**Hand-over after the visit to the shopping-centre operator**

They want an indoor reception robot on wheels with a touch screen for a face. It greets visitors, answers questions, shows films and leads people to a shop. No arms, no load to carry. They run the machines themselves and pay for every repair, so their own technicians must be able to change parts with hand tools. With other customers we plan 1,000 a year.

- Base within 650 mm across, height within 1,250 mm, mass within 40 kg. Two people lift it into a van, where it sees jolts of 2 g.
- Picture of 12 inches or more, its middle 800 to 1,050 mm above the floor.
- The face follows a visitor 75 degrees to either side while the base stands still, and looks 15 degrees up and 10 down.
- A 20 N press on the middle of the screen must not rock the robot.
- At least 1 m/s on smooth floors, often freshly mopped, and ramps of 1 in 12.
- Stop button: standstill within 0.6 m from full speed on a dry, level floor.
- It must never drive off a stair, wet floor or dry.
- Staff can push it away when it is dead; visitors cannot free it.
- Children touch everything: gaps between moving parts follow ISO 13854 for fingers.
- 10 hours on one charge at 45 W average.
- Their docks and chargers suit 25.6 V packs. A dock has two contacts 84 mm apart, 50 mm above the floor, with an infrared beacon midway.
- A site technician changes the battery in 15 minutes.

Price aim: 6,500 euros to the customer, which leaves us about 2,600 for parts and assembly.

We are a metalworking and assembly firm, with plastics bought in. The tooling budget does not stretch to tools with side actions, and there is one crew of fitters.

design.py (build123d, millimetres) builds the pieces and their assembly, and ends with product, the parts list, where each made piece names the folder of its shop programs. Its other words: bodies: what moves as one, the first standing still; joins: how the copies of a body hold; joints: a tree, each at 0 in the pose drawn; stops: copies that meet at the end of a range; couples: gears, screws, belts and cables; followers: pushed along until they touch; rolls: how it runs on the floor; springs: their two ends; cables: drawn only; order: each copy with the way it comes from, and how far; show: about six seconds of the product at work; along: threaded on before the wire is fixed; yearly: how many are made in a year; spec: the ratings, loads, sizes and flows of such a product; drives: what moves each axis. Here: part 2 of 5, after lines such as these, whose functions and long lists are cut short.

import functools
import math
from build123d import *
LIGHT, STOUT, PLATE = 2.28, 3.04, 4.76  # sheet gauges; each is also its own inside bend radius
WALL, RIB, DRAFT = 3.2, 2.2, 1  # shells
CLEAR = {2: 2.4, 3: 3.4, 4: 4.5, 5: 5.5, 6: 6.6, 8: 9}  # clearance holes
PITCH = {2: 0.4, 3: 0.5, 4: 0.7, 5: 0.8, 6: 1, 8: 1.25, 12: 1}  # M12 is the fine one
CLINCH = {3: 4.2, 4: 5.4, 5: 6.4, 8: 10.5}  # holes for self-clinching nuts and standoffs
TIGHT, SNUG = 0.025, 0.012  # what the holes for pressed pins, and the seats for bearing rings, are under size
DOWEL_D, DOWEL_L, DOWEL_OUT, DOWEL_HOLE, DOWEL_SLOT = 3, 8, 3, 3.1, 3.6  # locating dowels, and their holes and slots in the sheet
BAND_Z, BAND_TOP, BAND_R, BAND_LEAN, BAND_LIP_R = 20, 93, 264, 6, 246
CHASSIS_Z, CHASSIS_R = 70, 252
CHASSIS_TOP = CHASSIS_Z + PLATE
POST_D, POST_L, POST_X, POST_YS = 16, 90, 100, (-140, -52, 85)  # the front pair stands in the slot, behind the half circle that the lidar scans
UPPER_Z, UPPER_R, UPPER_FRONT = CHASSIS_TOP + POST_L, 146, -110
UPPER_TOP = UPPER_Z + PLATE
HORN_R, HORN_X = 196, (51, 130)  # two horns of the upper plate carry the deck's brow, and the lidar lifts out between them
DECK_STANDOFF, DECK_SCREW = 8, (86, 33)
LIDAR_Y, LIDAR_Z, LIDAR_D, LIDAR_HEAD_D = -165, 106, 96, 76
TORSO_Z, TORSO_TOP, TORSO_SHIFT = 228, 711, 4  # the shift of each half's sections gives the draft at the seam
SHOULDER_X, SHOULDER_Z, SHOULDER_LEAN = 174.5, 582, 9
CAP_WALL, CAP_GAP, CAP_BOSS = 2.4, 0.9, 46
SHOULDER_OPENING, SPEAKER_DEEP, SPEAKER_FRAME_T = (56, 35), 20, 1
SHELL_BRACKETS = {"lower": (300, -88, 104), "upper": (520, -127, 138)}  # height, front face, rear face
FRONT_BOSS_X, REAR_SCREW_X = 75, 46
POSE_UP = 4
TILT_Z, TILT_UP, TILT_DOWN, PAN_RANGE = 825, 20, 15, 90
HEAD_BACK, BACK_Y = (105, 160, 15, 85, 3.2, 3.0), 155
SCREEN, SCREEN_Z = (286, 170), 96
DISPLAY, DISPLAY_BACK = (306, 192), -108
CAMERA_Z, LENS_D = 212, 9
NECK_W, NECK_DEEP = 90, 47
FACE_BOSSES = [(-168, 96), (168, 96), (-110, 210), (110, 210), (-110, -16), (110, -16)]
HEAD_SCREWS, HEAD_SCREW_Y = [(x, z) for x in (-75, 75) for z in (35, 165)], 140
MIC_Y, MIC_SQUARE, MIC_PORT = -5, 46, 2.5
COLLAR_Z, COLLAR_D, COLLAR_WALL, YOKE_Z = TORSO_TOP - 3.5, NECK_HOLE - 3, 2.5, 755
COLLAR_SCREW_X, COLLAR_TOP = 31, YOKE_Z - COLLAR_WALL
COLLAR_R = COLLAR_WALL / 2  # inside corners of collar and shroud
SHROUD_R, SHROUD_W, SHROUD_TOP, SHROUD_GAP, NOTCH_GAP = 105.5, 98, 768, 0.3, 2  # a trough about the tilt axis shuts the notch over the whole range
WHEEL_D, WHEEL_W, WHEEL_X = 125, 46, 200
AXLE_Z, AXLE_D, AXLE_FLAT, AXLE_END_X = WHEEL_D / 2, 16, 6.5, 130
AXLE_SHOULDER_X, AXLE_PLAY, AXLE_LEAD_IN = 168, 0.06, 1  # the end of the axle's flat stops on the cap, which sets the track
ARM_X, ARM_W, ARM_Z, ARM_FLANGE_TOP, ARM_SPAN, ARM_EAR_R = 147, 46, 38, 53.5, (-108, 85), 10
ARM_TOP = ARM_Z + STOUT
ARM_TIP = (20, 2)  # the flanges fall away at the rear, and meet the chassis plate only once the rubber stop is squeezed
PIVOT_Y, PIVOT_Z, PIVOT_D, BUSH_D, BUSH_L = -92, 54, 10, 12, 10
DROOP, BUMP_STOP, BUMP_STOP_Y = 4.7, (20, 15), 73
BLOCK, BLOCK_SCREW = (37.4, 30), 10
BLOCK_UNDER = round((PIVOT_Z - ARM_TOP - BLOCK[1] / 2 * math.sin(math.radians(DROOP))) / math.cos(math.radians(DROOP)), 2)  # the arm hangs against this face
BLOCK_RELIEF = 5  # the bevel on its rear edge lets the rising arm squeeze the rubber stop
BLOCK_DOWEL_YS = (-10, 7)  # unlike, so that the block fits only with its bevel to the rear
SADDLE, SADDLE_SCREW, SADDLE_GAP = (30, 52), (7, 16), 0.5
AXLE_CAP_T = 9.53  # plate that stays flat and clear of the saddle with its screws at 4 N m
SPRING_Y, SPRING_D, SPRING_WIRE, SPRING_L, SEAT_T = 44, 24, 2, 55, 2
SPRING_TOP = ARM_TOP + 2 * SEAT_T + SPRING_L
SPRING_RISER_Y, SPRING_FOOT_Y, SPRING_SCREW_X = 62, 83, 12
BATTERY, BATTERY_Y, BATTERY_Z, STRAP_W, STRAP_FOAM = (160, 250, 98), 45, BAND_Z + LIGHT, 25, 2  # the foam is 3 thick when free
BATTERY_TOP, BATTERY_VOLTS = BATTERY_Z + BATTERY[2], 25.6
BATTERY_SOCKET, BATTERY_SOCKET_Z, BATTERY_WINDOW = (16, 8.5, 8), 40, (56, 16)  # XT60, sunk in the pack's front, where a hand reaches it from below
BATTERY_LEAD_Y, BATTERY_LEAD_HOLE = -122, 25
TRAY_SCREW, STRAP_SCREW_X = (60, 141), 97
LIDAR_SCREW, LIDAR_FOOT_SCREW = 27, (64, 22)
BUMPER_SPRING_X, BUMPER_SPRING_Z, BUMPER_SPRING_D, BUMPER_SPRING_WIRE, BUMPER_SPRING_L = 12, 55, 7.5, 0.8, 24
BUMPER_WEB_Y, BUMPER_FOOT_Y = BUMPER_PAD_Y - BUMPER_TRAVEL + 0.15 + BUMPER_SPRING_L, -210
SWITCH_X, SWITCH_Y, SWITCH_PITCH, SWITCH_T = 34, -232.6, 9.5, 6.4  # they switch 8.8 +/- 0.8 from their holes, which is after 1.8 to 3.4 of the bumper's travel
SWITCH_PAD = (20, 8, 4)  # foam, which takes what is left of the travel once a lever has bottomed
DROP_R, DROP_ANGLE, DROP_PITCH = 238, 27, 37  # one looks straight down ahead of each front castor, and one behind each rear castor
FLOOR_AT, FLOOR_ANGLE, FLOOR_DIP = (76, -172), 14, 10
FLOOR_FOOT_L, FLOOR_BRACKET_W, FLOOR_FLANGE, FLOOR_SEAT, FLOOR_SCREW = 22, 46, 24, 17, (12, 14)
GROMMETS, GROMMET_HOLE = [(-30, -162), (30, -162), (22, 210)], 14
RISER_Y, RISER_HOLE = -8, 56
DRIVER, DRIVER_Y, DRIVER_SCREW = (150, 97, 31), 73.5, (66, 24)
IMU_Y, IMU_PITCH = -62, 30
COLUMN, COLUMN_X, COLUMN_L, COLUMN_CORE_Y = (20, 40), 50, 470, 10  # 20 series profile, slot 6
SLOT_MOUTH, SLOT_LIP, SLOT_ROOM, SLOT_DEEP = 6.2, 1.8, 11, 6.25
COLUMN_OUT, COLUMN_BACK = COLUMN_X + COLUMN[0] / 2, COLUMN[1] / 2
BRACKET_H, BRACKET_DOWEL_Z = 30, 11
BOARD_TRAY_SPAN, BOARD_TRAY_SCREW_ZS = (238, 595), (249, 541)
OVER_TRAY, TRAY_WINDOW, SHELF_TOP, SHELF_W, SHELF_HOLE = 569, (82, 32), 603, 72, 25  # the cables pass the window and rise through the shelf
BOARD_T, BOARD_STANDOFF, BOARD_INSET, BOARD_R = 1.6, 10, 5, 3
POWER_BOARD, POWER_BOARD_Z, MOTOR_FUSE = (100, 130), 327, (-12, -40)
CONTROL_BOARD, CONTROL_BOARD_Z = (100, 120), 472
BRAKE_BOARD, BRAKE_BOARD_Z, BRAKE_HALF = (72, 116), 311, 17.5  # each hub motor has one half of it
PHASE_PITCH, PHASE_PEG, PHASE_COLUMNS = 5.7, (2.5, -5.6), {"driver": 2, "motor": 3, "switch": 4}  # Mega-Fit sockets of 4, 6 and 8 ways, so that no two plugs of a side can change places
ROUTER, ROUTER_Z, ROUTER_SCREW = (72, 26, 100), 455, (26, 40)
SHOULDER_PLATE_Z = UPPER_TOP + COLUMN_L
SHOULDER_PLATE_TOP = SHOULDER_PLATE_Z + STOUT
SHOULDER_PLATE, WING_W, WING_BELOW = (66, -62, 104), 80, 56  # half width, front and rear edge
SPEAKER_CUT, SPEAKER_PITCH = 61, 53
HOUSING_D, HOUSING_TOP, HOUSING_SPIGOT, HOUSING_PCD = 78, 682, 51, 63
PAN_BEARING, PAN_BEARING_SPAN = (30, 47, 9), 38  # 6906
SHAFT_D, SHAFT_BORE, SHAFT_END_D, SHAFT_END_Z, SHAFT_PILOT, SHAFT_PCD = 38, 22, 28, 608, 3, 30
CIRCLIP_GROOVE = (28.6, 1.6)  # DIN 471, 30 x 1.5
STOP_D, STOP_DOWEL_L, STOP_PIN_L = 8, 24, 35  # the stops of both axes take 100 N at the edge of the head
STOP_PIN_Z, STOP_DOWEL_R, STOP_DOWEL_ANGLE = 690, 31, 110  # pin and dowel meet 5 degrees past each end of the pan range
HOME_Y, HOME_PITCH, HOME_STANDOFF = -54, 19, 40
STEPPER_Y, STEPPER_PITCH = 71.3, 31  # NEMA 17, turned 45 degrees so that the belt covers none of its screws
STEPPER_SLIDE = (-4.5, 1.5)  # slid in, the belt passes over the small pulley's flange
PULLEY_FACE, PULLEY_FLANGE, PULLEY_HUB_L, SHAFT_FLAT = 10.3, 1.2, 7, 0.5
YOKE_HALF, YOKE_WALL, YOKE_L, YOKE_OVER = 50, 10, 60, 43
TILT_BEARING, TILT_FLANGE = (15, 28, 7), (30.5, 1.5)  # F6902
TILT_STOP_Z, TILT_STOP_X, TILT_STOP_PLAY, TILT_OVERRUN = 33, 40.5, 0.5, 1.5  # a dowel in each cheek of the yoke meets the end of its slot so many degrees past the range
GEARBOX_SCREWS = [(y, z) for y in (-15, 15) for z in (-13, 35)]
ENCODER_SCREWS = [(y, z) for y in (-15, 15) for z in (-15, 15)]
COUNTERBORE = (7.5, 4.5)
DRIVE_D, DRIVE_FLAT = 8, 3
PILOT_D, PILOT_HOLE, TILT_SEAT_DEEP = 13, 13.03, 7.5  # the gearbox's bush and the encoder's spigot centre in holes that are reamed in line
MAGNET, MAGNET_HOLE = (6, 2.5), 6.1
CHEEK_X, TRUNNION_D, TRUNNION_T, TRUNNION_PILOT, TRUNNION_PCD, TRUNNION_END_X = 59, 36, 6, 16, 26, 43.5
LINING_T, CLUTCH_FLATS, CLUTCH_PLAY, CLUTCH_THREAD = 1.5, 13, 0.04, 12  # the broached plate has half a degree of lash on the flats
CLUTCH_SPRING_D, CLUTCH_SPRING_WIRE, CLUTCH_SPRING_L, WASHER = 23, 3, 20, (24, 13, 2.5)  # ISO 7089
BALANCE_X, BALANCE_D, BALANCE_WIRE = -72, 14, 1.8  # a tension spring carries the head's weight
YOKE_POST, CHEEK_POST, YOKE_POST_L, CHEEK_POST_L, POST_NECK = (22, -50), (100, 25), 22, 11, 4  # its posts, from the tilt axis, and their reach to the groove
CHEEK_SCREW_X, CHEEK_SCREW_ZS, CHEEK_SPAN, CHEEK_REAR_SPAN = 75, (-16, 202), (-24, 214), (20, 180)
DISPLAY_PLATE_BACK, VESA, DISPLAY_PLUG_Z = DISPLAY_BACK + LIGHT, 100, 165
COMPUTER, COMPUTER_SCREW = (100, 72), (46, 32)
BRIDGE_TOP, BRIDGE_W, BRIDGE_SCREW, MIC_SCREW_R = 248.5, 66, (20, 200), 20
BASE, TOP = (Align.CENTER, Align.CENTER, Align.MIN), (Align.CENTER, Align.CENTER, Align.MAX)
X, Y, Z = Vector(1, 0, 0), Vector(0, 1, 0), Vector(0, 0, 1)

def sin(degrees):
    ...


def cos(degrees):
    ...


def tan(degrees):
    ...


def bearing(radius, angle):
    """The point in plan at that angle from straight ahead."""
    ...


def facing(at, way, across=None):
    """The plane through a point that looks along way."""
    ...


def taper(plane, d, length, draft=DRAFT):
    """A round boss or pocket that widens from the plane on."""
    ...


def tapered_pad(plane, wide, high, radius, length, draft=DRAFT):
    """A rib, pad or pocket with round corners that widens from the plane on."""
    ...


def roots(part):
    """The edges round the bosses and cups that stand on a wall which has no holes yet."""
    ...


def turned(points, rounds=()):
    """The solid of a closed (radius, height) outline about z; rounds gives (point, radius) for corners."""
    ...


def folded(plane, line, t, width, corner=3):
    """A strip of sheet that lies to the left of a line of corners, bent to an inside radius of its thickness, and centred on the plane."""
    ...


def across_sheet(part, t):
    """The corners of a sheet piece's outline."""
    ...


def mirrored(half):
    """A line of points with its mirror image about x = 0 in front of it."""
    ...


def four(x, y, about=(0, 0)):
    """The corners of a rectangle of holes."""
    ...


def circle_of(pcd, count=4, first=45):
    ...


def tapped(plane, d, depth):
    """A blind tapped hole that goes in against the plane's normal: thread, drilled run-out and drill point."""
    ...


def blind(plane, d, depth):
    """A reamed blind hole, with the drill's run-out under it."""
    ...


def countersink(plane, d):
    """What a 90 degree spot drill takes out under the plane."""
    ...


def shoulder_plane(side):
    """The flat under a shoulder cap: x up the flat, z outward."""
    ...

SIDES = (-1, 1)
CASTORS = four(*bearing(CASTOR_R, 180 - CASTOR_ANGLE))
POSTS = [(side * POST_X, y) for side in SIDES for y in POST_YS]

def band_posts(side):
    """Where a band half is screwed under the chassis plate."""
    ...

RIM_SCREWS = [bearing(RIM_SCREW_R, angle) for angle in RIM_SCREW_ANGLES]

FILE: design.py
# ---------------------------------------------------------------- neck collar and shroud
def collar_body(inset=0.0, top=COLLAR_TOP):
    """The oval neck as a full solid, narrowing upward."""
    low, high = COLLAR_Z + 1 - 4 * inset, top - inset
    with BuildPart() as body:
        for z in (low, high):
            slim = 2 * inset + 2 * (z - TORSO_TOP) * tan(DRAFT)
            with BuildSketch(Plane.XY.offset(z)):
                SlotOverall(NECK_W - slim, NECK_DEEP - slim)
        loft(ruled=True)
        fillet(body.edges().group_by(Axis.Z)[-1], COLLAR_R + COLLAR_WALL - inset)
    return body.part


def collar_holes():
    """For the shaft and two screws, through the tops of collar and shroud."""
    with BuildPart() as holes:
        with Locations((0, 0, COLLAR_TOP)):
            Cylinder(SHAFT_D / 2 + 0.2, 3 * COLLAR_WALL)
            with GridLocations(2 * COLLAR_SCREW_X, 0, 2, 1):
                Cylinder(CLEAR[4] / 2, 3 * COLLAR_WALL)
    return holes.part


def make_neck_collar():
    with BuildPart() as collar:
        add(taper(facing((0, 0, COLLAR_Z + COLLAR_WALL), -Z), COLLAR_D - 0.1, COLLAR_WALL))
        add(collar_body())
        fillet(roots(collar.part), COLLAR_R)
        add(collar_body(COLLAR_WALL), mode=Mode.SUBTRACT)
        add(collar_holes(), mode=Mode.SUBTRACT)
    return collar.part


def shroud_drum(inset=0.0):
    return Solid.make_cylinder(SHROUD_R - inset, 4 * SHROUD_W, facing((-2 * SHROUD_W, 0, TILT_Z), X, Z))


def shroud_sleeve(wall):
    """The socket that sits on the collar, with so much wall round it."""
    return collar_body(-SHROUD_GAP - wall, COLLAR_TOP - SHROUD_GAP)


def make_neck_shroud():
    """The notch's edges pass within 6 of it, so no finger gets into the head"""
    tall = SHROUD_TOP - TILT_Z + SHROUD_R
    with BuildPart() as shroud:
        add(tapered_pad(facing((0, 0, SHROUD_TOP), -Z), SHROUD_W - 2 * tall * tan(DRAFT), 2 * SHROUD_R, 1, tall + 1))
        add(shroud_drum(), mode=Mode.INTERSECT)
        add(shroud_drum(COLLAR_WALL), mode=Mode.SUBTRACT)
        add(shroud_sleeve(COLLAR_WALL) & shroud_drum(COLLAR_WALL / 2))
        fillet(roots(shroud.part), COLLAR_R)
        add(shroud_sleeve(0), mode=Mode.SUBTRACT)
        add(collar_holes(), mode=Mode.SUBTRACT)
    return shroud.part


# ---------------------------------------------------------------- base frame
def on(plane, spots, lift=0.0):
    """Planes like this one at points of it."""
    return [Plane(plane.from_local_coords((x, y, lift)), plane.x_dir, plane.z_dir) for x, y in spots]


COLUMN_SCREWS = four(COLUMN_X, COLUMN_CORE_Y)
BLOCK_SCREWS = [spot for side in SIDES for spot in four(BLOCK_SCREW, BLOCK_SCREW, (side * ARM_X, PIVOT_Y))]
BLOCK_DOWELS = [(side * ARM_X, PIVOT_Y + y) for side in SIDES for y in BLOCK_DOWEL_YS]
SPRING_FOOT_SCREWS = [(side * ARM_X + x, SPRING_FOOT_Y) for side in SIDES for x in (-SPRING_SCREW_X, SPRING_SCREW_X)]
TRAY_SCREWS = four(*TRAY_SCREW, (0, BATTERY_Y))
STRAP_SCREWS = [(side * STRAP_SCREW_X, BATTERY_Y) for side in SIDES]
LIDAR_FOOT_SCREWS = four(*LIDAR_FOOT_SCREW, (0, LIDAR_Y))
BUMPER_FOOT_SCREWS = [(side * BUMPER_SPRING_X, BUMPER_FOOT_Y) for side in SIDES]
SWITCH_SCREWS = [(side * SWITCH_X + k * SWITCH_PITCH / 2, SWITCH_Y) for side in SIDES for k in SIDES]
DROP_EARS = [(k * DROP_PITCH / 2, 0) for k in SIDES]
DROP_SENSORS = {(side, end): facing((*bearing(DROP_R, side * angle), CHASSIS_TOP), Z, Vector(bearing(1, side * angle + 90))) for side in SIDES for end, angle in (("front", DROP_ANGLE), ("rear", 180 - DROP_ANGLE))}
DROP_SCREWS = [(ear.origin.X, ear.origin.Y) for seat in DROP_SENSORS.values() for ear in on(seat, DROP_EARS)]
LIDAR_SCREWS, DRIVER_WAY = four(LIDAR_SCREW, LIDAR_SCREW, (0, LIDAR_Y)), 7  # a screwdriver reaches them through the plate
CHASSIS_TAPS = {4: SPRING_FOOT_SCREWS + TRAY_SCREWS + STRAP_SCREWS + LIDAR_FOOT_SCREWS + BUMPER_FOOT_SCREWS + band_posts(-1) + band_posts(1) + RIM_SCREWS, 3: DROP_SCREWS, 2: SWITCH_SCREWS}


def make_chassis_plate():
    with BuildPart() as plate:
        with BuildSketch(Plane.XY.offset(CHASSIS_Z)) as outline:
            Circle(CHASSIS_R)
            with Locations((0, BATTERY_Y)):
                Rectangle(BATTERY[0] + 4, BATTERY[1] + 4, mode=Mode.SUBTRACT)
            for side in SIDES:  # wheel, axle clamp with its cable, and spring
                with Locations((side * WHEEL_X, 0)):
                    Rectangle(WHEEL_W + 12, WHEEL_D + 15, mode=Mode.SUBTRACT)
                with Locations((side * ARM_X, 0)):
                    Rectangle(86, SADDLE[1] + 10, mode=Mode.SUBTRACT)
                with Locations((side * (ARM_X + 11), SPRING_RISER_Y)):
                    Rectangle(58, SPRING_RISER_Y, align=(Align.CENTER, Align.MAX), mode=Mode.SUBTRACT)
            fillet([corner for corner in outline.vertices() if math.hypot(corner.X, corner.Y) < CHASSIS_R - 1], 3)
            with Locations(*[seat.offset(-CHASSIS_TOP) for seat in DROP_SENSORS.values()]):
                SlotOverall(27, 9, mode=Mode.SUBTRACT)
            for d, spots in [(CLINCH[8], CASTORS), (CLEAR[6], POSTS), (CLEAR[5], BLOCK_SCREWS), (DOWEL_HOLE, BLOCK_DOWELS), (GROMMET_HOLE, GROMMETS), (BATTERY_LEAD_HOLE, [(0, BATTERY_LEAD_Y)]),
                             (DRIVER_WAY, LIDAR_SCREWS), *CHASSIS_TAPS.items()]:
                with Locations(*spots):
                    Circle(d / 2, mode=Mode.SUBTRACT)
        extrude(amount=PLATE)
    return plate.part


def make_swing_arm():
    front, rear = ARM_SPAN
    with BuildPart() as arm:
        add(folded(Plane.XZ.offset(-(front + rear) / 2), mirrored([(ARM_W / 2, ARM_Z), (ARM_W / 2, CHASSIS_Z)]), STOUT, rear - front, 0))
        with BuildSketch(Plane.YZ.offset(-ARM_W)) as side:  # low flanges with an ear round the pivot
            with Locations((front, 0)):
                Rectangle(rear - front, ARM_FLANGE_TOP, align=Align.MIN)
            with Locations((PIVOT_Y, PIVOT_Z)):
                Circle(ARM_EAR_R)
            fillet(side.vertices().filter_by_position(Axis.Y, ARM_FLANGE_TOP - 0.1, ARM_FLANGE_TOP + 0.1).sort_by(Axis.X)[:-1], 2)
            with Locations((rear, ARM_FLANGE_TOP)):
                Polygon((0, 0), (-ARM_TIP[0], 0), (0, -ARM_TIP[1]), align=None, mode=Mode.SUBTRACT)
            fillet(side.vertices().group_by(Axis.X)[-1].sort_by(Axis.Y)[-1], 2)
            with Locations((PIVOT_Y, PIVOT_Z)):
                Circle(PIVOT_D / 2, mode=Mode.SUBTRACT)
        extrude(amount=2 * ARM_W, mode=Mode.INTERSECT)
        with Locations(Plane.XY.offset(ARM_TOP)):
            with Locations(*four(*SADDLE_SCREW)):
                Hole(CLINCH[5] / 2, STOUT)
            with Locations((0, SPRING_Y)):
                Hole(CLEAR[4] / 2, STOUT)
    return arm.part


BLOCK_OVER = CHASSIS_Z - PIVOT_Z
BLOCK_SECTION = mirrored([(BLOCK[0] / 2 - 2.5, -BLOCK_UNDER), (BLOCK[0] / 2, 2.5 - BLOCK_UNDER), (BLOCK[0] / 2, BLOCK_OVER)])
BLOCK_THREAD, LEAD_IN, DOWEL_SEAT = 9, 0.5, DOWEL_D - SNUG


def make_pivot_block():
    with BuildPart() as block:
        with BuildSketch(Plane.XZ.offset(-BLOCK[1] / 2)):
            Polygon(*BLOCK_SECTION, align=None)
        extrude(amount=BLOCK[1], dir=-Y)
        with BuildSketch(Plane.YZ):  # bevel
            with Locations((BLOCK[1] / 2, -BLOCK_UNDER)):
                Polygon((0, 0), (0, BLOCK_RELIEF), (-BLOCK_RELIEF, 0), align=None)
        extrude(amount=BLOCK[0] / 2, both=True, mode=Mode.SUBTRACT)
        with Locations(Plane.YZ):
            Cylinder(BUSH_D / 2, BLOCK[0], mode=Mode.SUBTRACT)
        chamfer(block.edges().filter_by(GeomType.CIRCLE), LEAD_IN)
        add([tapped(facing((x, y, BLOCK_OVER), Z), 5, BLOCK_THREAD) for x, y in four(BLOCK_SCREW, BLOCK_SCREW)], mode=Mode.SUBTRACT)
        add([blind(facing((0, y, BLOCK_OVER), Z), DOWEL_SEAT, DOWEL_L - DOWEL_OUT) for y in BLOCK_DOWEL_YS], mode=Mode.SUBTRACT)
    return block.part


CLIP_GROOVE, CLIP_X, PIN_L, PIN_D = (8, 1.05), ARM_W / 2 + 0.2, 53, PIVOT_D - 0.04  # DIN 6799, size 8


def make_pivot_pin():
    with BuildPart() as pin:
        Cylinder(PIN_D / 2, PIN_L)
        chamfer(pin.edges().filter_by(GeomType.CIRCLE), LEAD_IN)
        with BuildSketch(Plane.XZ):  # grooves for the clips
            with Locations(*[(CLIP_GROOVE[0] / 2, side * (CLIP_X + CLIP_GROOVE[1] / 2)) for side in SIDES]):
                Rectangle(PIN_D, CLIP_GROOVE[1], align=(Align.MIN, Align.CENTER))
        revolve(axis=Axis.Z, mode=Mode.SUBTRACT)
    return pin.part


SADDLE_UNDER, SADDLE_OVER = AXLE_Z - ARM_TOP, AXLE_FLAT - SADDLE_GAP
SADDLE_GROOVE = AXLE_D + AXLE_PLAY  # milled to 16 E9 for the h7 axle


def make_axle_saddle():
    with BuildPart() as saddle:
        with Locations((0, 0, -SADDLE_UNDER)):
            Box(*SADDLE, SADDLE_UNDER + SADDLE_OVER, align=BASE)
        with BuildSketch(Plane.YZ.offset(-SADDLE[0] / 2)):
            with Locations((0, AXLE_PLAY / 2)):
                Circle(SADDLE_GROOVE / 2)
                Rectangle(SADDLE_GROOVE, AXLE_D, align=(Align.CENTER, Align.MIN))
        extrude(amount=SADDLE[0], mode=Mode.SUBTRACT)
        chamfer(saddle.edges().filter_by(Axis.X).group_by(Axis.Z)[-1].sort_by(Axis.Y)[1:3], AXLE_LEAD_IN)
        with Locations(*four(*SADDLE_SCREW)):
            Hole(CLEAR[5] / 2)
    return saddle.part


def make_axle_cap():
    with BuildPart() as cap:
        with BuildSketch():
            RectangleRounded(2 * (AXLE_SHOULDER_X - ARM_X), SADDLE[1], 3)
            with Locations(*four(*SADDLE_SCREW)):
                Circle(CLEAR[5] / 2, mode=Mode.SUBTRACT)
        extrude(amount=AXLE_CAP_T)
    return cap.part


SEAT_D, SEAT_SPIGOT, SEAT_H = SPRING_D + 2, SPRING_D - 2 * SPRING_WIRE - 1, 10


def make_spring_seat():
    with BuildPart() as seat:
        Cylinder(SEAT_D / 2, SEAT_T, align=BASE)
        Cylinder(SEAT_SPIGOT / 2, SEAT_H, align=BASE)
        chamfer(seat.edges().sort_by(Axis.Z)[-1], 1)
        Hole(2)
    return seat.part


def tube(outer, bore, length):
    with BuildPart() as sleeve:
        with BuildSketch():
            Circle(outer / 2)
            Circle(bore / 2, mode=Mode.SUBTRACT)
        extrude(amount=length)
    return sleeve.part


def make_wheel_spring():
    return tube(SPRING_D, SPRING_D - 2 * SPRING_WIRE, SPRING_L)


def make_bumper_spring():
    return tube(BUMPER_SPRING_D, BUMPER_SPRING_D - 2 * BUMPER_SPRING_WIRE, BUMPER_SPRING_L)


def make_spring_bracket():
    line = [(SPRING_Y - 15, SPRING_TOP), (SPRING_RISER_Y, SPRING_TOP), (SPRING_RISER_Y, CHASSIS_TOP), (SPRING_FOOT_Y + 10, CHASSIS_TOP)]
    with BuildPart() as bracket:
        add(folded(Plane.YZ, line, STOUT, 40))
        with Locations((0, SPRING_Y, SPRING_TOP)):
            Hole(CLEAR[4] / 2)
        with Locations(*[(side * SPRING_SCREW_X, SPRING_FOOT_Y) for side in SIDES]):
            Hole(CLEAR[4] / 2)
    return bracket.part


def make_battery_tray():
    """It hangs under the chassis plate: with the plugs pulled from its window, four screws let the battery down."""
    wall = BATTERY[1] / 2 + 0.5 + LIGHT
    with BuildPart() as tray:
        add(folded(Plane((0, BATTERY_Y, 0), Y, X), mirrored([(wall, BAND_Z), (wall, CHASSIS_Z - LIGHT), (TRAY_SCREW[1] + 9, CHASSIS_Z - LIGHT)]), LIGHT, BATTERY[0]))
        with Locations(*TRAY_SCREWS):
            Hole(CLEAR[4] / 2)
        with BuildSketch(facing((0, BATTERY_Y - wall, BATTERY_SOCKET_Z), Y)):
            RectangleRounded(*BATTERY_WINDOW, 3)
        extrude(amount=LIGHT, mode=Mode.SUBTRACT)
    return tray.part


def make_battery_strap():
    wall = BATTERY[0] / 2 + 3
    with BuildPart() as strap:
        add(folded(Plane.XZ.offset(-BATTERY_Y), mirrored([(wall, BATTERY_TOP + STRAP_FOAM), (wall, CHASSIS_TOP), (STRAP_SCREW_X + 9, CHASSIS_TOP)]), LIGHT, STRAP_W))
        with Locations(*STRAP_SCREWS):
            Hole(CLEAR[4] / 2)
    return strap.part


def make_lidar_bracket():
    with BuildPart() as bracket:
        add(folded(Plane.XZ.offset(-LIDAR_Y), mirrored([(LIDAR_D / 2, LIDAR_Z - LIGHT), (LIDAR_D / 2, CHASSIS_TOP), (LIDAR_FOOT_SCREW[0] + 9, CHASSIS_TOP)]), LIGHT, 70))
        for d, spots in (CLEAR[4], LIDAR_FOOT_SCREWS), (CLEAR[3], LIDAR_SCREWS), (22, [(0, LIDAR_Y)]):
            with Locations(*spots):
                Hole(d / 2)
    return bracket.part


def make_bumper_bracket():
    with BuildPart() as bracket:
        add(folded(Plane.YZ, [(BUMPER_FOOT_Y + 9, CHASSIS_Z), (BUMPER_WEB_Y, CHASSIS_Z), (BUMPER_WEB_Y, BUMPER_SPRING_Z - 9)], LIGHT, 2 * BUMPER_SPRING_X + 20))
        with Locations(*on(Plane.XY, BUMPER_FOOT_SCREWS, CHASSIS_Z)):
            Hole(CLEAR[4] / 2, LIGHT)
        with Locations(*[facing((side * BUMPER_SPRING_X, BUMPER_WEB_Y, BUMPER_SPRING_Z), -Y) for side in SIDES]):
            Hole(2.5, LIGHT)
    return bracket.part


FLOOR_CORNER, FLOOR_DOWN = Vector(0, 0, UPPER_Z), Vector(0, sin(FLOOR_DIP), -cos(FLOOR_DIP))
FLOOR_FACE = facing(FLOOR_CORNER + FLOOR_DOWN * FLOOR_SEAT, FLOOR_DOWN.cross(X))
FLOOR_FOOT = [(side * FLOOR_SCREW[0], FLOOR_SCREW[1]) for side in SIDES]
FLOOR_PLACES = [Location((side * FLOOR_AT[0], FLOOR_AT[1], 0), Z, side * FLOOR_ANGLE) for side in SIDES]


def make_floor_sensor_bracket():
    """It hangs under a horn of the upper plate, out of the deck's reach; its flange looks ahead and down through the slot."""
    tip = FLOOR_CORNER + FLOOR_DOWN * FLOOR_FLANGE
    with BuildPart() as bracket:
        add(folded(Plane.YZ, [(FLOOR_FOOT_L, UPPER_Z), (0, UPPER_Z), (tip.Y, tip.Z)], LIGHT, FLOOR_BRACKET_W))
        with Locations(*on(Plane.XY, FLOOR_FOOT, UPPER_Z)):
            Hole(CLEAR[4] / 2, LIGHT)
        with Locations(*on(FLOOR_FACE, DROP_EARS)):
            Hole(1.5, LIGHT)
    return bracket.part


END_THREAD = 15


def make_post():
    with BuildPart() as post:
        Cylinder(POST_D / 2, POST_L, align=BASE)
        chamfer(post.edges().filter_by(GeomType.CIRCLE), LEAD_IN)
        add([tapped(facing((0, 0, 0), -Z), 6, END_THREAD), tapped(facing((0, 0, POST_L), Z), 6, END_THREAD)], mode=Mode.SUBTRACT)
    return post.part


DRIVER_SCREWS = four(*DRIVER_SCREW, (0, DRIVER_Y))
IMU_SCREWS = [(side * IMU_PITCH / 2, IMU_Y) for side in SIDES]
FLOOR_SCREWS = [tuple((place * Location(spot)).position)[:2] for place in FLOOR_PLACES for spot in FLOOR_FOOT]
UPPER_TAPS = {4: four(*DECK_SCREW) + FLOOR_SCREWS, 3: IMU_SCREWS}


def make_upper_plate():
    with BuildPart() as plate:
        with BuildSketch(Plane.XY.offset(UPPER_Z)) as outline:
            Circle(HORN_R)
            Rectangle(2 * HORN_X[1], 2 * HORN_R, align=(Align.CENTER, Align.MAX), mode=Mode.INTERSECT)
            Circle(UPPER_R)
            with Locations((0, UPPER_FRONT)):  # lets the lidar lift out
                Rectangle(2 * HORN_X[0], HORN_R, align=(Align.CENTER, Align.MAX), mode=Mode.SUBTRACT)
            fillet(outline.vertices().filter_by_position(Axis.Y, -HORN_R, -1), 4)
            for d, spots in [(RISER_HOLE, [(0, RISER_Y)]), (CLEAR[6], POSTS), (CLEAR[5], COLUMN_SCREWS), (CLEAR[4], DRIVER_SCREWS), *UPPER_TAPS.items()]:
                with Locations(*spots):
                    Circle(d / 2, mode=Mode.SUBTRACT)
        extrude(amount=PLATE)
    return plate.part


CONTACT_D, CONTACT_T, CONTACT_L, CONTACT_RELIEF = 20, 3, 15, (3.8, 2)


def make_charge_contact():
    with BuildPart() as contact:
        Cylinder(CONTACT_D / 2, CONTACT_T, align=BASE)
        chamfer(contact.edges().sort_by(Axis.Z)[-1], 1)
        Cylinder(CONTACT_RELIEF[0] / 2, CONTACT_RELIEF[1], align=TOP)
        with Locations((0, 0, -CONTACT_RELIEF[1])):
            Cylinder(2.5, CONTACT_L - CONTACT_RELIEF[1], align=TOP)  # M5
        chamfer(contact.edges().sort_by(Axis.Z)[0], 0.6)
    return contact.part


# ---------------------------------------------------------------- torso frame
def column_outline():
    """The corners of the profile, with its six slots."""
    slot = mirrored([(2.8, -SLOT_DEEP), (SLOT_ROOM / 2, -3.3), (SLOT_ROOM / 2, -SLOT_LIP), (SLOT_MOUTH / 2, -SLOT_LIP), (SLOT_MOUTH / 2, 0)])
    outline = []
    for turn in (0, 90, 180, 270):
        out, half = (COLUMN[1] / 2, COLUMN[0] / 2) if turn % 180 == 0 else (COLUMN[0] / 2, COLUMN[1] / 2)
        middles = (0,) if turn % 180 == 0 else (-COLUMN_CORE_Y, COLUMN_CORE_Y)
        side = [(1 - half, 0), *[(middle + u, v) for middle in middles for u, v in slot], (half - 1, 0)]
        outline += [(round(u * cos(turn) + (out + v) * sin(turn), 3), round((out + v) * cos(turn) - u * sin(turn), 3)) for u, v in side]
    return outline[::-1]


COLUMN_VOID = (12, 4)
COLUMN_DOWEL_ZS = [z - UPPER_TOP + k * BRACKET_DOWEL_Z for z, _, _ in SHELL_BRACKETS.values() for k in SIDES]  # they set the height of the shell brackets


def make_column():
    with BuildPart() as column:
        with BuildSketch():
            Polygon(*column_outline(), align=None)
            Rectangle(*COLUMN_VOID, mode=Mode.SUBTRACT)
            with GridLocations(0, 2 * COLUMN_CORE_Y, 1, 2):
                Circle((5 - PITCH[5]) / 2, mode=Mode.SUBTRACT)
        extrude(amount=COLUMN_L)
        with Locations(*[facing((0, y, z), way) for y in (-COLUMN_CORE_Y, COLUMN_CORE_Y) for z, way in ((0, -Z), (COLUMN_L, Z))]):
            Hole(2.5, END_THREAD)
        with Locations(*[facing((COLUMN[0] / 2, 0, z), X) for z in COLUMN_DOWEL_ZS]):
            Hole(DOWEL_SEAT / 2, COLUMN[0] / 2)
    return column.part


def shell_bracket(level):
    """A Z that lies on a column's side, on two dowels, one in a hole and one in a slot: the front shell's boss meets one flange, the rear shell's well the other."""
    _, front, rear = SHELL_BRACKETS[level]
    with BuildPart() as bracket:
        add(folded(Plane.XY, [(REAR_SCREW_X - 9, rear - LIGHT), (COLUMN_OUT, rear - LIGHT), (COLUMN_OUT, front), (FRONT_BOSS_X + 9, front)], LIGHT, BRACKET_H))
        web = [(d, facing((COLUMN_OUT, y, z), -X)) for d, y, z in ((CLEAR[5], -COLUMN_CORE_Y, 0), (CLEAR[5], COLUMN_CORE_Y, 0), (DOWEL_HOLE, 0, BRACKET_DOWEL_Z))]
        for d, plane in [(CLEAR[5], facing((FRONT_BOSS_X, front, 0), -Y)), (CLINCH[4], facing((REAR_SCREW_X, rear, 0), Y)), *web]:
            with Locations(plane):
                Hole(d / 2, LIGHT)
        with BuildSketch(facing((COLUMN_OUT, 0, -BRACKET_DOWEL_Z), X, Z)):
            SlotOverall(DOWEL_SLOT, DOWEL_HOLE)
        extrude(amount=LIGHT, mode=Mode.SUBTRACT)
    return bracket.part


def make_lower_shell_bracket():
    return shell_bracket("lower")


def make_upper_shell_bracket():
    return shell_bracket("upper")


def board_holes(size):
    return four(size[0] / 2 - BOARD_INSET, size[1] / 2 - BOARD_INSET)


BOARD_SCREWS = [(x, middle + z) for size, middle in ((POWER_BOARD, POWER_BOARD_Z), (CONTROL_BOARD, CONTROL_BOARD_Z)) for x, z in board_holes(size)]
PHASE_PLUGS = {f"{name} {end}": (side * BRAKE_HALF, v) for side, name in zip(SIDES, ("right", "left")) for end, v in (("driver", -20), ("motor", -41))} | {"release switch": (0, 36)}
PHASE_SPANS = {name: (PHASE_COLUMNS[name.split()[1]] - 1) * PHASE_PITCH for name in PHASE_PLUGS}
BRAKE_SCREWS = [(x, BRAKE_BOARD_Z + z) for x, z in board_holes(BRAKE_BOARD)]
BOARD_TRAY_SCREWS = [(side * COLUMN_X, z) for side in SIDES for z in BOARD_TRAY_SCREW_ZS]
ROUTER_SCREWS = four(*ROUTER_SCREW, (0, ROUTER_Z))

def make_board_tray():
    (low, high), back = BOARD_TRAY_SPAN, COLUMN_BACK + LIGHT
    with BuildPart() as tray:
        add(folded(Plane.YZ, [(back, high - 6), (back, SHELF_TOP), (-COLUMN_BACK, SHELF_TOP)], LIGHT, SHELF_W))
        with Locations((0, 0, SHELF_TOP)):
            Hole(SHELF_HOLE / 2, LIGHT)
        with BuildSketch(Plane.XZ.offset(-back)):
            with Locations((0, (low + high) / 2)):
                RectangleRounded(2 * COLUMN_OUT - 2, high - low, 4)
            with Locations((0, OVER_TRAY)):
                RectangleRounded(*TRAY_WINDOW, 5, mode=Mode.SUBTRACT)
            with Locations((0, low + 8)):
                with GridLocations(16, 0, 4, 1):
                    SlotOverall(7, 3.5, mode=Mode.SUBTRACT)
            for d, spots in (CLEAR[5], BOARD_TRAY_SCREWS), (CLINCH[3], BOARD_SCREWS + BRAKE_SCREWS), (CLEAR[3], ROUTER_SCREWS):
                with Locations(*spots):
                    Circle(d / 2, mode=Mode.SUBTRACT)
        extrude(amount=LIGHT)
    return tray.part


def bare_board(size, *pegs):
    """pegs gives (diameter, places) for the pegs of its parts."""
    with BuildPart() as board:
        with BuildSketch():
            RectangleRounded(*size, BOARD_R)
            for d, spots in (3.2, board_holes(size)), *pegs:
                with Locations(*spots):
                    Circle(d / 2, mode=Mode.SUBTRACT)
        extrude(amount=BOARD_T)
    return board.part


def make_power_board():
    return bare_board(POWER_BOARD, (2.4, [MOTOR_FUSE]))


def make_control_board():
    return bare_board(CONTROL_BOARD)


def make_brake_board():
    return bare_board(BRAKE_BOARD, (1.8, [(u + PHASE_SPANS[name] / 2 + PHASE_PEG[0], v + PHASE_PEG[1]) for name, (u, v) in PHASE_PLUGS.items()]))


def wing(side):
    """The outer face of a wing of the shoulder plate, where loudspeaker and cap sit."""
    return shoulder_plane(side).offset(-SPEAKER_DEEP)


SHOULDER_FACE = Plane.XY.offset(SHOULDER_PLATE_TOP)
SPEAKER_SCREWS, CAP_SCREWS = four(SPEAKER_PITCH / 2, SPEAKER_PITCH / 2), [(side * CAP_BOSS, 0) for side in SIDES]
STEPPER_SCREWS = [(x, STEPPER_Y + y) for x, y in circle_of(math.hypot(STEPPER_PITCH, STEPPER_PITCH), first=0)]
HOME_SCREWS = [(side * HOME_PITCH / 2, HOME_Y) for side in SIDES]


def make_shoulder_plate():
    half, front, rear = SHOULDER_PLATE
    middle, tip = wing(1).origin, wing(1).from_local_coords((-WING_BELOW, 0, 0))
    knee = middle.X - (SHOULDER_PLATE_TOP - middle.Z) * tan(SHOULDER_LEAN)
    with BuildPart() as plate:
        add(folded(Plane.XZ, mirrored([(knee, SHOULDER_PLATE_TOP), (tip.X, tip.Z)])[::-1], STOUT, WING_W))
        with BuildSketch(Plane.XY.offset(SHOULDER_PLATE_Z)) as plan:
            Polygon(*mirrored([(half - 30, front), (half + 30, -WING_W / 2), (half + 30, WING_W / 2), (half - 36, rear)]), align=None)
            fillet(plan.vertices().filter_by_position(Axis.X, -half, half), 10)
        extrude(amount=STOUT)
        with BuildSketch(SHOULDER_FACE):
            for d, spots in (HOUSING_SPIGOT + 0.3, [(0, 0)]), (CLEAR[5], COLUMN_SCREWS + circle_of(HOUSING_PCD)), (3, HOME_SCREWS):
                with Locations(*spots):
                    Circle(d / 2)
            for d, spots in (22.2, [(0, STEPPER_Y)]), (CLEAR[3], STEPPER_SCREWS):  # slots that tension the belt
                with Locations(*[(x, y + sum(STEPPER_SLIDE) / 2) for x, y in spots]):
                    SlotCenterToCenter(STEPPER_SLIDE[1] - STEPPER_SLIDE[0], d, rotation=90)
        extrude(amount=-STOUT, mode=Mode.SUBTRACT)
        for d, spots in (SPEAKER_CUT, [(0, 0)]), (3, SPEAKER_SCREWS), (4, CAP_SCREWS):
            with Locations(*on(wing(-1), spots), *on(wing(1), spots)):
                Hole(d / 2, STOUT)
    return plate.part


# ---------------------------------------------------------------- neck
HOUSING_H, SPIGOT_H = round(HOUSING_TOP - SHOULDER_PLATE_TOP, 2), 3
HOUSING_SEAT, HOUSING_THROAT, HOUSING_THREAD, DOWEL_DEEP = PAN_BEARING[1] - SNUG, 43, 11, 12
STOP_DOWELS = [bearing(STOP_DOWEL_R, side * STOP_DOWEL_ANGLE) for side in SIDES]
LOWER_SEAT = PAN_BEARING[2] - PAN_BEARING_SPAN


def make_pan_housing():
    """Its top face is z = 0."""
    with BuildPart() as housing:
        Cylinder(HOUSING_D / 2, HOUSING_H, align=TOP)
        Cylinder(HOUSING_SPIGOT / 2, HOUSING_H + SPIGOT_H, align=TOP)
        CounterBoreHole(HOUSING_THROAT / 2, HOUSING_SEAT / 2, PAN_BEARING[2])
        with Locations((0, 0, LOWER_SEAT)):
            Cylinder(HOUSING_SEAT / 2, HOUSING_H, align=TOP, mode=Mode.SUBTRACT)
        rims = housing.edges().filter_by(GeomType.CIRCLE).group_by(Axis.Z)
        chamfer(rims[0] + rims[-1], LEAD_IN)
        add([tapped(facing((x, y, -HOUSING_H), -Z), 5, HOUSING_THREAD) for x, y in circle_of(HOUSING_PCD)], mode=Mode.SUBTRACT)
        add([blind(facing((x, y, 0), Z), STOP_D - TIGHT, DOWEL_DEEP) for x, y in STOP_DOWELS], mode=Mode.SUBTRACT)
    return housing.part


SHAFT_TOP, SHAFT_FOOT, SHAFT_STEP = YOKE_Z + SHAFT_PILOT - HOUSING_TOP, SHAFT_END_Z - HOUSING_TOP, -PAN_BEARING_SPAN - 4.5
SHAFT_PILOT_D, SHAFT_SEAT_D, SHAFT_RELIEF, SHAFT_THREAD, SHAFT_FLAT_L = SHAFT_D - 0.04, SHAFT_END_D - 0.03, 1.5, 11, 9


def make_neck_shaft():
    """The shoulder that stands on the upper bearing is z = 0."""
    with BuildPart() as shaft:
        Cylinder(SHAFT_PILOT_D / 2, SHAFT_TOP, align=BASE)
        chamfer(shaft.edges().sort_by(Axis.Z)[0], SHAFT_RELIEF)  # clears the bearing's seal
        Cylinder(PAN_BEARING[0] / 2, -SHAFT_STEP, align=TOP)
        chamfer(shaft.edges().sort_by(Axis.Z)[0], LEAD_IN)
        Cylinder(SHAFT_SEAT_D / 2, -SHAFT_FOOT, align=TOP)
        Hole(SHAFT_BORE / 2)
        rims = shaft.edges().filter_by(GeomType.CIRCLE).group_by(Axis.Z)
        chamfer(rims[0] + rims[-1], LEAD_IN)
        with BuildSketch(Plane.XZ):  # groove for the circlip
            with Locations((CIRCLIP_GROOVE[0] / 2, -PAN_BEARING_SPAN)):
                Rectangle(2, CIRCLIP_GROOVE[1], align=(Align.MIN, Align.MAX))
        revolve(axis=Axis.Z, mode=Mode.SUBTRACT)
        with Locations((SHAFT_END_D / 2 - SHAFT_FLAT, 0, SHAFT_FOOT)):  # flat for the pulley's set screw
            Box(2, SHAFT_END_D, SHAFT_FLAT_L, align=(Align.MIN, Align.CENTER, Align.MIN), mode=Mode.SUBTRACT)
        add([tapped(facing((x, y, SHAFT_TOP), Z), 4, SHAFT_THREAD) for x, y in circle_of(SHAFT_PCD)], mode=Mode.SUBTRACT)
        with Locations(facing((0, 0, STOP_PIN_Z - HOUSING_TOP), -Y)):
            Cylinder((STOP_D - TIGHT) / 2, SHAFT_D, align=BASE, mode=Mode.SUBTRACT)
    return shaft.part


YOKE_FOOT, YOKE_IN = YOKE_Z - TILT_Z, YOKE_HALF - YOKE_WALL
YOKE_SECTION = mirrored([(YOKE_HALF - 1, YOKE_FOOT), (YOKE_HALF, YOKE_FOOT + 1), (YOKE_HALF, YOKE_OVER), (YOKE_IN, YOKE_OVER), (YOKE_IN, YOKE_FOOT + YOKE_WALL + 3), (YOKE_IN - 3, YOKE_FOOT + YOKE_WALL)])


def make_yoke():
    """The tilt axis is its x axis."""
    with BuildPart() as yoke:
        with BuildSketch(Plane.XZ.offset(-YOKE_L / 2)):
            Polygon(*YOKE_SECTION, align=None)
        extrude(amount=YOKE_L, dir=-Y)
        with Locations(*[facing((side * YOKE_HALF, 0, 0), X * side) for side in SIDES]):
            CounterBoreHole(PILOT_HOLE / 2, (TILT_BEARING[1] - SNUG) / 2, TILT_SEAT_DEEP, YOKE_WALL)
        with Locations(facing((0, 0, YOKE_FOOT), -Z)):
            CounterBoreHole(SHAFT_BORE / 2, SHAFT_D / 2, SHAFT_PILOT, YOKE_WALL)
        mouths = [edge for edge in yoke.edges().filter_by(GeomType.CIRCLE) if abs(edge.arc_center.X) > YOKE_HALF - 0.1 or edge.arc_center.Z < YOKE_FOOT + 0.1]
        chamfer(mouths, LEAD_IN)
        with Locations(facing((0, 0, YOKE_FOOT), -Z)):
            with Locations(*circle_of(SHAFT_PCD)):
                Hole(CLEAR[4] / 2, YOKE_WALL)
            with GridLocations(2 * COLLAR_SCREW_X, 0, 2, 1):
                Hole(2, YOKE_WALL)
        for side, spots in (1, GEARBOX_SCREWS), (-1, ENCODER_SCREWS):
            with Locations(*[facing((side * YOKE_HALF, y, z), X * side) for y, z in spots]):
                CounterBoreHole(CLEAR[4] / 2, COUNTERBORE[0] / 2, COUNTERBORE[1], YOKE_WALL)
        with Locations(facing((0, 0, TILT_STOP_Z), X)):
            Hole((STOP_D - TIGHT) / 2)
        with Locations(facing((-YOKE_HALF, *YOKE_POST), -X)):
            Hole(2, YOKE_WALL)
    return yoke.part


# ---------------------------------------------------------------- head frame
TRUNNION_SHOULDER, TRUNNION_END, TRUNNION_COLLAR, TRUNNION_PILOT_L = YOKE_HALF + TILT_FLANGE[1] - CHEEK_X, TRUNNION_END_X - CHEEK_X, 18, 2
DRIVE_BORE, DRIVE_BORE_FLAT, DRIVE_MOUTH = DRIVE_D + 0.04, DRIVE_FLAT + 0.02, DRIVE_D + 2 * LEAD_IN
JOURNAL_END, MAGNET_MOUTH = facing((0, 0, TRUNNION_END), -Z), MAGNET_HOLE + 2 * LEAD_IN


def trunnion(face, pilot_end):
    """Journal, flange and pilot. The inside of the head's cheek is z = 0."""
    with BuildPart() as hub:
        with Locations((0, 0, -TRUNNION_T)):
            Cylinder(TRUNNION_D / 2, TRUNNION_T + face, align=BASE)
        chamfer(hub.edges().sort_by(Axis.Z)[-1], LEAD_IN)
        with Locations((0, 0, face)):
            Cylinder(TRUNNION_PILOT / 2, pilot_end - face, align=BASE)
            Cylinder(TRUNNION_COLLAR / 2, face - TRUNNION_SHOULDER, align=TOP)
            Cylinder(TILT_BEARING[0] / 2, face - TRUNNION_END, align=TOP)
        rims = hub.edges().filter_by(GeomType.CIRCLE).sort_by(Axis.Z)
        chamfer([rims[0], rims[-1]], LEAD_IN)
    return hub.part


def make_encoder_trunnion():
    with BuildPart() as hub:
        add(trunnion(0, TRUNNION_PILOT_L))
        with Locations(*circle_of(TRUNNION_PCD)):
            Hole(2, TRUNNION_T)
        with Locations(JOURNAL_END):  # for the magnet that the encoder reads across 1.5 of air
            Hole(MAGNET_HOLE / 2, MAGNET[1])
        add(countersink(JOURNAL_END, MAGNET_MOUTH), mode=Mode.SUBTRACT)
    return hub.part


# The left cheek has a lining bonded to each face. They slip between the trunnion's flange and the steel plate at 3 N m, before the motor stalls.
# The nut draws its washer onto the pilot's end, which presses the spring by 8.8 to 300 N: nothing is set by hand, and 0.1 of wear on each lining costs 2% of the torque.
CLUTCH_PLATE_Z = LIGHT + LINING_T
CLUTCH_SPRING_Z = CLUTCH_PLATE_Z + STOUT
CLUTCH_PILOT_L, CLUTCH_FLATS_Z, CLUTCH_STEM_END, CLUTCH_BORE = CLUTCH_SPRING_Z + CLUTCH_SPRING_L, 2.8, 46, 8.2


def make_drive_trunnion():
    with BuildPart() as hub:
        add(trunnion(-LINING_T, CLUTCH_PILOT_L))
        with BuildSketch(Plane.XY.offset(CLUTCH_PILOT_L)):  # for the gear motor's shaft
            Circle(DRIVE_BORE / 2)
            split(bisect_by=Plane.YZ.offset(DRIVE_BORE_FLAT), keep=Keep.BOTTOM)
        extrude(amount=TRUNNION_END - CLUTCH_PILOT_L, mode=Mode.SUBTRACT)
        add(countersink(JOURNAL_END, DRIVE_MOUTH), mode=Mode.SUBTRACT)
        with Locations(*[(0, side * (CLUTCH_FLATS / 2 + 2), CLUTCH_FLATS_Z) for side in SIDES]):  # flats that turn the clutch plate
            Box(TRUNNION_PILOT, 4, CLUTCH_PILOT_L, align=BASE, mode=Mode.SUBTRACT)
        with Locations((0, 0, CLUTCH_PILOT_L)):
            Cylinder(CLUTCH_THREAD / 2, CLUTCH_STEM_END - CLUTCH_PILOT_L, align=BASE)  # M12 x 1
        chamfer(hub.edges().sort_by(Axis.Z)[-1], 0.7)
        add(turned([(0, CLUTCH_STEM_END), (CLUTCH_BORE / 2, CLUTCH_STEM_END), (CLUTCH_BORE / 2, 0), (0, -0.3 * CLUTCH_BORE)]), mode=Mode.SUBTRACT)  # clears the broach
    return hub.part


def make_clutch_plate(stock=0.0):
    """stock is what the laser leaves on each side for the broach."""
    with BuildPart() as plate:
        Cylinder(TRUNNION_D / 2, STOUT, align=BASE)
        with BuildSketch():
            Circle(TRUNNION_PILOT / 2 + CLUTCH_PLAY - stock)
            Rectangle(TRUNNION_D, CLUTCH_FLATS + CLUTCH_PLAY - 2 * stock, mode=Mode.INTERSECT)
        extrude(amount=STOUT, mode=Mode.SUBTRACT)
    return plate.part


def make_clutch_spring():
    return tube(CLUTCH_SPRING_D, CLUTCH_SPRING_D - 2 * CLUTCH_SPRING_WIRE, CLUTCH_SPRING_L)


BRIDGE_SCREWS = [(side * BRIDGE_SCREW[0], BRIDGE_SCREW[1]) for side in SIDES]


def head_cheek(screws):
    """A left cheek, with these holes round its pilot."""
    (low, high), (rear_low, rear_high), tip = CHEEK_SPAN, CHEEK_REAR_SPAN, CHEEK_SCREW_X + 10
    line = [(tip, HEAD_SCREW_Y), (CHEEK_X, HEAD_SCREW_Y), (CHEEK_X, DISPLAY_PLATE_BACK), (tip, DISPLAY_PLATE_BACK)]
    past = TILT_OVERRUN - math.degrees(TILT_STOP_PLAY / TILT_STOP_Z)
    with BuildPart() as cheek:
        add(folded(Plane.XY.offset((low + high) / 2), line, LIGHT, high - low, 0))
        with BuildSketch(Plane.YZ) as side:
            Polygon((DISPLAY_BACK, low), (30, low), (120, rear_low), (BACK_Y, rear_low), (BACK_Y, rear_high), (120, rear_high), (40, high), (DISPLAY_BACK, high), align=None)
            fillet(side.vertices().filter_by_position(Axis.X, 0, 125), 12)
            with Locations((-35, 108), (65, 108)):  # lightening
                RectangleRounded(80, 106, 12, mode=Mode.SUBTRACT)
            with BuildLine(mode=Mode.PRIVATE) as swing:
                CenterArc((0, 0), TILT_STOP_Z, 90 - TILT_DOWN - past, TILT_DOWN + TILT_UP + 2 * past)
            SlotArc(swing.edge(), STOP_D + 2 * TILT_STOP_PLAY, mode=Mode.SUBTRACT)
        extrude(amount=2 * tip, mode=Mode.INTERSECT)
        fillet([edge for edge in across_sheet(cheek.part, LIGHT) if edge.center().X > tip - 0.1], 3)
        with Locations(Plane.YZ.offset(CHEEK_X + LIGHT)):
            Hole(TRUNNION_PILOT / 2 + 0.15, LIGHT)
            with Locations(*screws, *BRIDGE_SCREWS):
                Hole(CLEAR[4] / 2, LIGHT)
        with Locations(*[facing((CHEEK_SCREW_X, DISPLAY_PLATE_BACK, z), -Y) for z in CHEEK_SCREW_ZS]):
            Hole(CLEAR[4] / 2, LIGHT)
        with Locations(*[facing((x, HEAD_SCREW_Y, z), Y) for x, z in HEAD_SCREWS if x > 0]):
            Hole(CLINCH[4] / 2, LIGHT)
    return cheek.part


def make_left_head_cheek():
    return head_cheek([])


def make_right_head_cheek():
    with BuildPart() as cheek:
        add(mirror(head_cheek(circle_of(TRUNNION_PCD)), Plane.YZ, mode=Mode.PRIVATE))
        with Locations(facing((-CHEEK_X, *CHEEK_POST), X)):
            Hole(CLINCH[4] / 2, LIGHT)
    return cheek.part


HEAD = Location((0, 0, TILT_Z), (-POSE_UP, 0, 0))
BALANCE_ENDS = [Vector(BALANCE_X, YOKE_POST[0], TILT_Z + YOKE_POST[1]), (HEAD * Location((BALANCE_X, *CHEEK_POST))).position]
BALANCE_WAY = BALANCE_ENDS[1] - BALANCE_ENDS[0]
BALANCE_L = round(BALANCE_WAY.length + POST_NECK + BALANCE_WIRE, 1)  # to the middle of the wire in each hook


def make_balance_spring():
    return tube(BALANCE_D, BALANCE_D - 2 * BALANCE_WIRE, BALANCE_L)


MIC_SCREWS = circle_of(2 * MIC_SCREW_R, first=0)


def make_microphone_bridge():
    with BuildPart() as bridge:
        add(folded(Plane.XZ, mirrored([(CHEEK_X, BRIDGE_TOP), (CHEEK_X, BRIDGE_SCREW[1] - 10)])[::-1], LIGHT, BRIDGE_W))
        with Locations((0, MIC_Y, BRIDGE_TOP)):
            Hole(11, LIGHT)
            with Locations(*MIC_SCREWS):
                Hole(CLINCH[3] / 2, LIGHT)
        with Locations(*[facing((0, y, z), X) for y, z in BRIDGE_SCREWS]):
            Hole(CLINCH[4] / 2)
    return bridge.part


CHEEK_SCREWS = [(side * CHEEK_SCREW_X, z) for side in SIDES for z in CHEEK_SCREW_ZS]
VESA_SCREWS, COMPUTER_SCREWS = four(VESA / 2, VESA / 2, (0, SCREEN_Z)), four(*COMPUTER_SCREW, (0, SCREEN_Z))


def make_display_plate():
    (wide, middle), (narrow, high), (_, low) = FACE_BOSSES[1], FACE_BOSSES[3], FACE_BOSSES[5]
    with BuildPart() as plate:
        with BuildSketch(Plane.XZ.offset(-DISPLAY_PLATE_BACK)) as outline:
            half = [(narrow + 14, low - 10), (wide + 10, middle - 30), (wide + 10, middle + 30), (narrow + 14, high + 10), (26, high + 10), (26, CAMERA_Z - 14)]  # notched for the camera
            Polygon(*mirrored(half), align=None)
            fillet(outline.vertices(), 6)
            with Locations((0, DISPLAY_PLUG_Z)):
                RectangleRounded(36, 18, 4, mode=Mode.SUBTRACT)
            with Locations((-115, SCREEN_Z), (115, SCREEN_Z)):  # lightening
                RectangleRounded(40, 110, 10, mode=Mode.SUBTRACT)
            for d, spots in (CLEAR[4], FACE_BOSSES + VESA_SCREWS), (CLINCH[4], CHEEK_SCREWS), (CLINCH[3], COMPUTER_SCREWS):
                with Locations(*spots):
                    Circle(d / 2, mode=Mode.SUBTRACT)
        extrude(amount=LIGHT)
    return plate.part


# ---------------------------------------------------------------- standard parts
CAP_HEADS = {2: (3.8, 2, 1.5), 4: (7, 4, 3), 5: (8.5, 5, 4), 6: (10, 6, 5)}  # ISO 4762: across, high, key
BUTTON_HEADS = {4: (7.6, 2.2, 2.5), 5: (9.5, 2.75, 3)}  # ISO 7380
PAN_HEADS = {2.2: (4.2, 1.83), 3: (5.6, 2.4), 3.5: (6.6, 2.9), 4.2: (8, 3.49)}  # ISO 7045 and tapping screws
CLINCH_BODIES = {4: (7.9, 2), 5: (8.7, 2), 8: (12.7, 5.5)}


def keyed(body, top, key, deep):
    with BuildPart() as screw:
        add(body)
        with BuildSketch(Plane.XY.offset(top)):
            RegularPolygon(key / 2, 6, major_radius=False)
        extrude(amount=-deep, mode=Mode.SUBTRACT)
    return screw.part


def shank(d, length):
    return [(0, -length), (0.38 * d, -length), (d / 2, 0.12 * d - length), (d / 2, 0)]


def cap_screw(d, length):
    across, high, key = CAP_HEADS[d]
    return keyed(turned([*shank(d, length), (across / 2, 0), (across / 2, 0.9 * high), (0.46 * across, high), (0, high)]), high, key, 0.55 * high)


def button_screw(d, length):
    across, high, key = BUTTON_HEADS[d]
    return keyed(turned([*shank(d, length), (across / 2, 0), (across / 2, 0.2 * high), (0.4 * across, 0.65 * high), (0.22 * across, high), (0, high)]), high, key, 0.6 * high)


def pan_screw(d, length, tapping=False):
    across, high = PAN_HEADS[d]
    stem = [(0, -length), (0.1 * d, -length), (d / 2, 0.8 * d - length), (d / 2, 0)] if tapping else shank(d, length)
    with BuildPart() as screw:
        add(turned([*stem, (across / 2, 0), (across / 2, 0.55 * high), (0.31 * across, high), (0, high)]))
        with BuildSketch(Plane.XY.offset(high)):
            for turn in (0, 90):
                Rectangle(0.5 * across, 0.14 * across, rotation=turn)
        extrude(amount=-0.6 * high, mode=Mode.SUBTRACT)
    return screw.part


def set_screw(d, length):
    return keyed(turned([*shank(d, length), (0, 0)]), 0, d / 2, 0.4 * length)


def shoulder_screw():
    return keyed(turned([*shank(4, 10)[:3], (2, -4), (2.5, -4), (2.5, 0), (4.5, 0), (4.5, 3.6), (4.1, 4), (0, 4)]), 4, 3, 2.2)


def hex_nut(d, flats, high):
    corner = 0.578 * flats
    with BuildPart() as nut:
        add(turned([(d / 2, 0), (flats / 2 - 0.05, 0), (corner, 0.06 * flats), (corner, high - 0.06 * flats), (flats / 2 - 0.05, high), (d / 2, high)]))
        with BuildSketch():
            RegularPolygon(flats / 2, 6, major_radius=False)
        extrude(amount=high, mode=Mode.INTERSECT)
    return nut.part


def lock_nut(d, flats, high):
    """With its nylon insert."""
    top = high + 0.3 * d
    with BuildPart() as nut:
        add(hex_nut(d, flats, high))
        add(turned([(d / 2, high), (0.47 * flats, high), (0.47 * flats, top - 0.07 * flats), (0.4 * flats, top), (d / 2, top)]))
    return nut.part


def clinch_nut(d):
    across, high = CLINCH_BODIES[d]
    return turned([(d / 2, -0.9), (CLINCH[d] / 2, -0.9), (CLINCH[d] / 2, 0), (across / 2, 0), (across / 2, high), (d / 2, high)])


STANDOFF_STUD, STANDOFF_THREAD = 6, 7


def hex_standoff(d, flats, length):
    with BuildPart() as standoff:
        with BuildSketch():
            RegularPolygon(flats / 2, 6, major_radius=False)
        extrude(amount=length)
        add(turned([*shank(d, STANDOFF_STUD), (0, 0)]))
        with Locations((0, 0, length)):
            Hole(d / 2, STANDOFF_THREAD)
    return standoff.part


def spring_post(reach):
    """A hexagon on an M4 stud, with a groove so far from its seat for a spring's hook."""
    with BuildPart() as post:
        with BuildSketch():
            RegularPolygon(3.5, 6, major_radius=False)
        extrude(amount=reach - 1.3)
        add(turned([*shank(4, STANDOFF_STUD), (POST_NECK / 2, reach + 1.3), (3.5, reach + 1.3), (3.5, reach + 2.5), (3, reach + 3), (0, reach + 3)]))
    return post.part


def dowel(d, length):
    return turned([(0, 0), (0.4 * d, 0), (d / 2, 0.1 * d), (d / 2, length - 0.1 * d), (0.4 * d, length), (0, length)])


def stud(d, length):
    return turned([(0, 0), (d / 2, 0), (d / 2, length - 0.12 * d), (0.38 * d, length), (0, length)])


def e_clip():
    with BuildPart() as clip:
        with BuildSketch():
            Circle(8)
            Circle(CLIP_GROOVE[0] / 2, mode=Mode.SUBTRACT)
            Polygon((0, 3.3), (2.3, 3.3), (8, 4.6), (8, -4.6), (2.3, -3.3), (0, -3.3), align=None, mode=Mode.SUBTRACT)
        extrude(amount=1)
    return clip.part


def circlip():
    inner = CIRCLIP_GROOVE[0] / 2
    with BuildPart() as ring:
        with BuildSketch():
            with Locations((0, 0.7)):
                Circle(inner + 2.8)
            with Locations((0, -inner - 1.5)):
                RectangleRounded(12.2, 6, 1)
            Circle(inner, mode=Mode.SUBTRACT)
            Rectangle(4.2, 2 * inner, align=(Align.CENTER, Align.MAX), mode=Mode.SUBTRACT)
            with Locations((-4.1, -inner - 2.3), (4.1, -inner - 2.3)):
                Circle(1, mode=Mode.SUBTRACT)
        extrude(amount=1.5)
    return ring.part


def flanged_bush():
    bore, outer = PIVOT_D / 2, BUSH_D / 2
    return turned([(bore, 1), (9, 1), (9, 0), (outer, 0), (outer, 1.4 - BUSH_L), (outer - 0.4, 1 - BUSH_L), (bore, 1 - BUSH_L)])


def inner_ring(size):
    bore, outer, wide = size
    return tube(bore + 0.32 * (outer - bore), bore, wide)


def outer_ring(size, flange=None):
    """With its balls and seals."""
    bore, outer, wide = size
    inside, race = (bore + 0.32 * (outer - bore)) / 2 + 0.05, outer / 2 - 0.16 * (outer - bore)
    rim = [(outer / 2, wide - flange[1]), (flange[0] / 2, wide - flange[1]), (flange[0] / 2, wide)] if flange else [(outer / 2, wide)]
    return turned([(inside, 0.3), (race, 0.3), (race, 0), (outer / 2, 0), *rim, (race, wide), (race, wide - 0.3), (inside, wide - 0.3)])


def slot_nut():
    """The profile's face is z = 0, its slot runs along y."""
    with BuildPart() as nut:
        with BuildSketch(Plane.XZ.offset(-5)):
            Polygon(*mirrored([(3.6, -4.9), (5.1, -3.3), (5.1, -SLOT_LIP), (2.95, -SLOT_LIP), (2.95, -0.6)]), align=None)
        extrude(amount=14, dir=-Y)
        Hole(2.5)
        with Locations((0, -6, 1.55 - SLOT_DEEP)):  # the sprung ball that keeps it where it is put
            Sphere(1.5)
    return nut.part


def grommet(hole, panel):
    r = hole / 2
    return turned([(r - 2.5, -2), (r - 0.5, -2), (r + 0.8, -0.4), (r + 0.8, 0), (r, 0), (r, panel), (r + 2, panel), (r + 2, panel + 1.5), (r - 2.5, panel + 1.5)])


def bump_stop():
    across, high = BUMP_STOP
    return turned([(0, 0), (across / 2, 0), (0.42 * across, -high), (0, -high)])


def strap_foam():
    with BuildPart() as foam:
        Box(BATTERY[0] - 10, STRAP_W, STRAP_FOAM, align=BASE)
    return foam.part


def switch_pad():
    with BuildPart() as foam:
        Box(*SWITCH_PAD, align=BASE)
    return foam.part
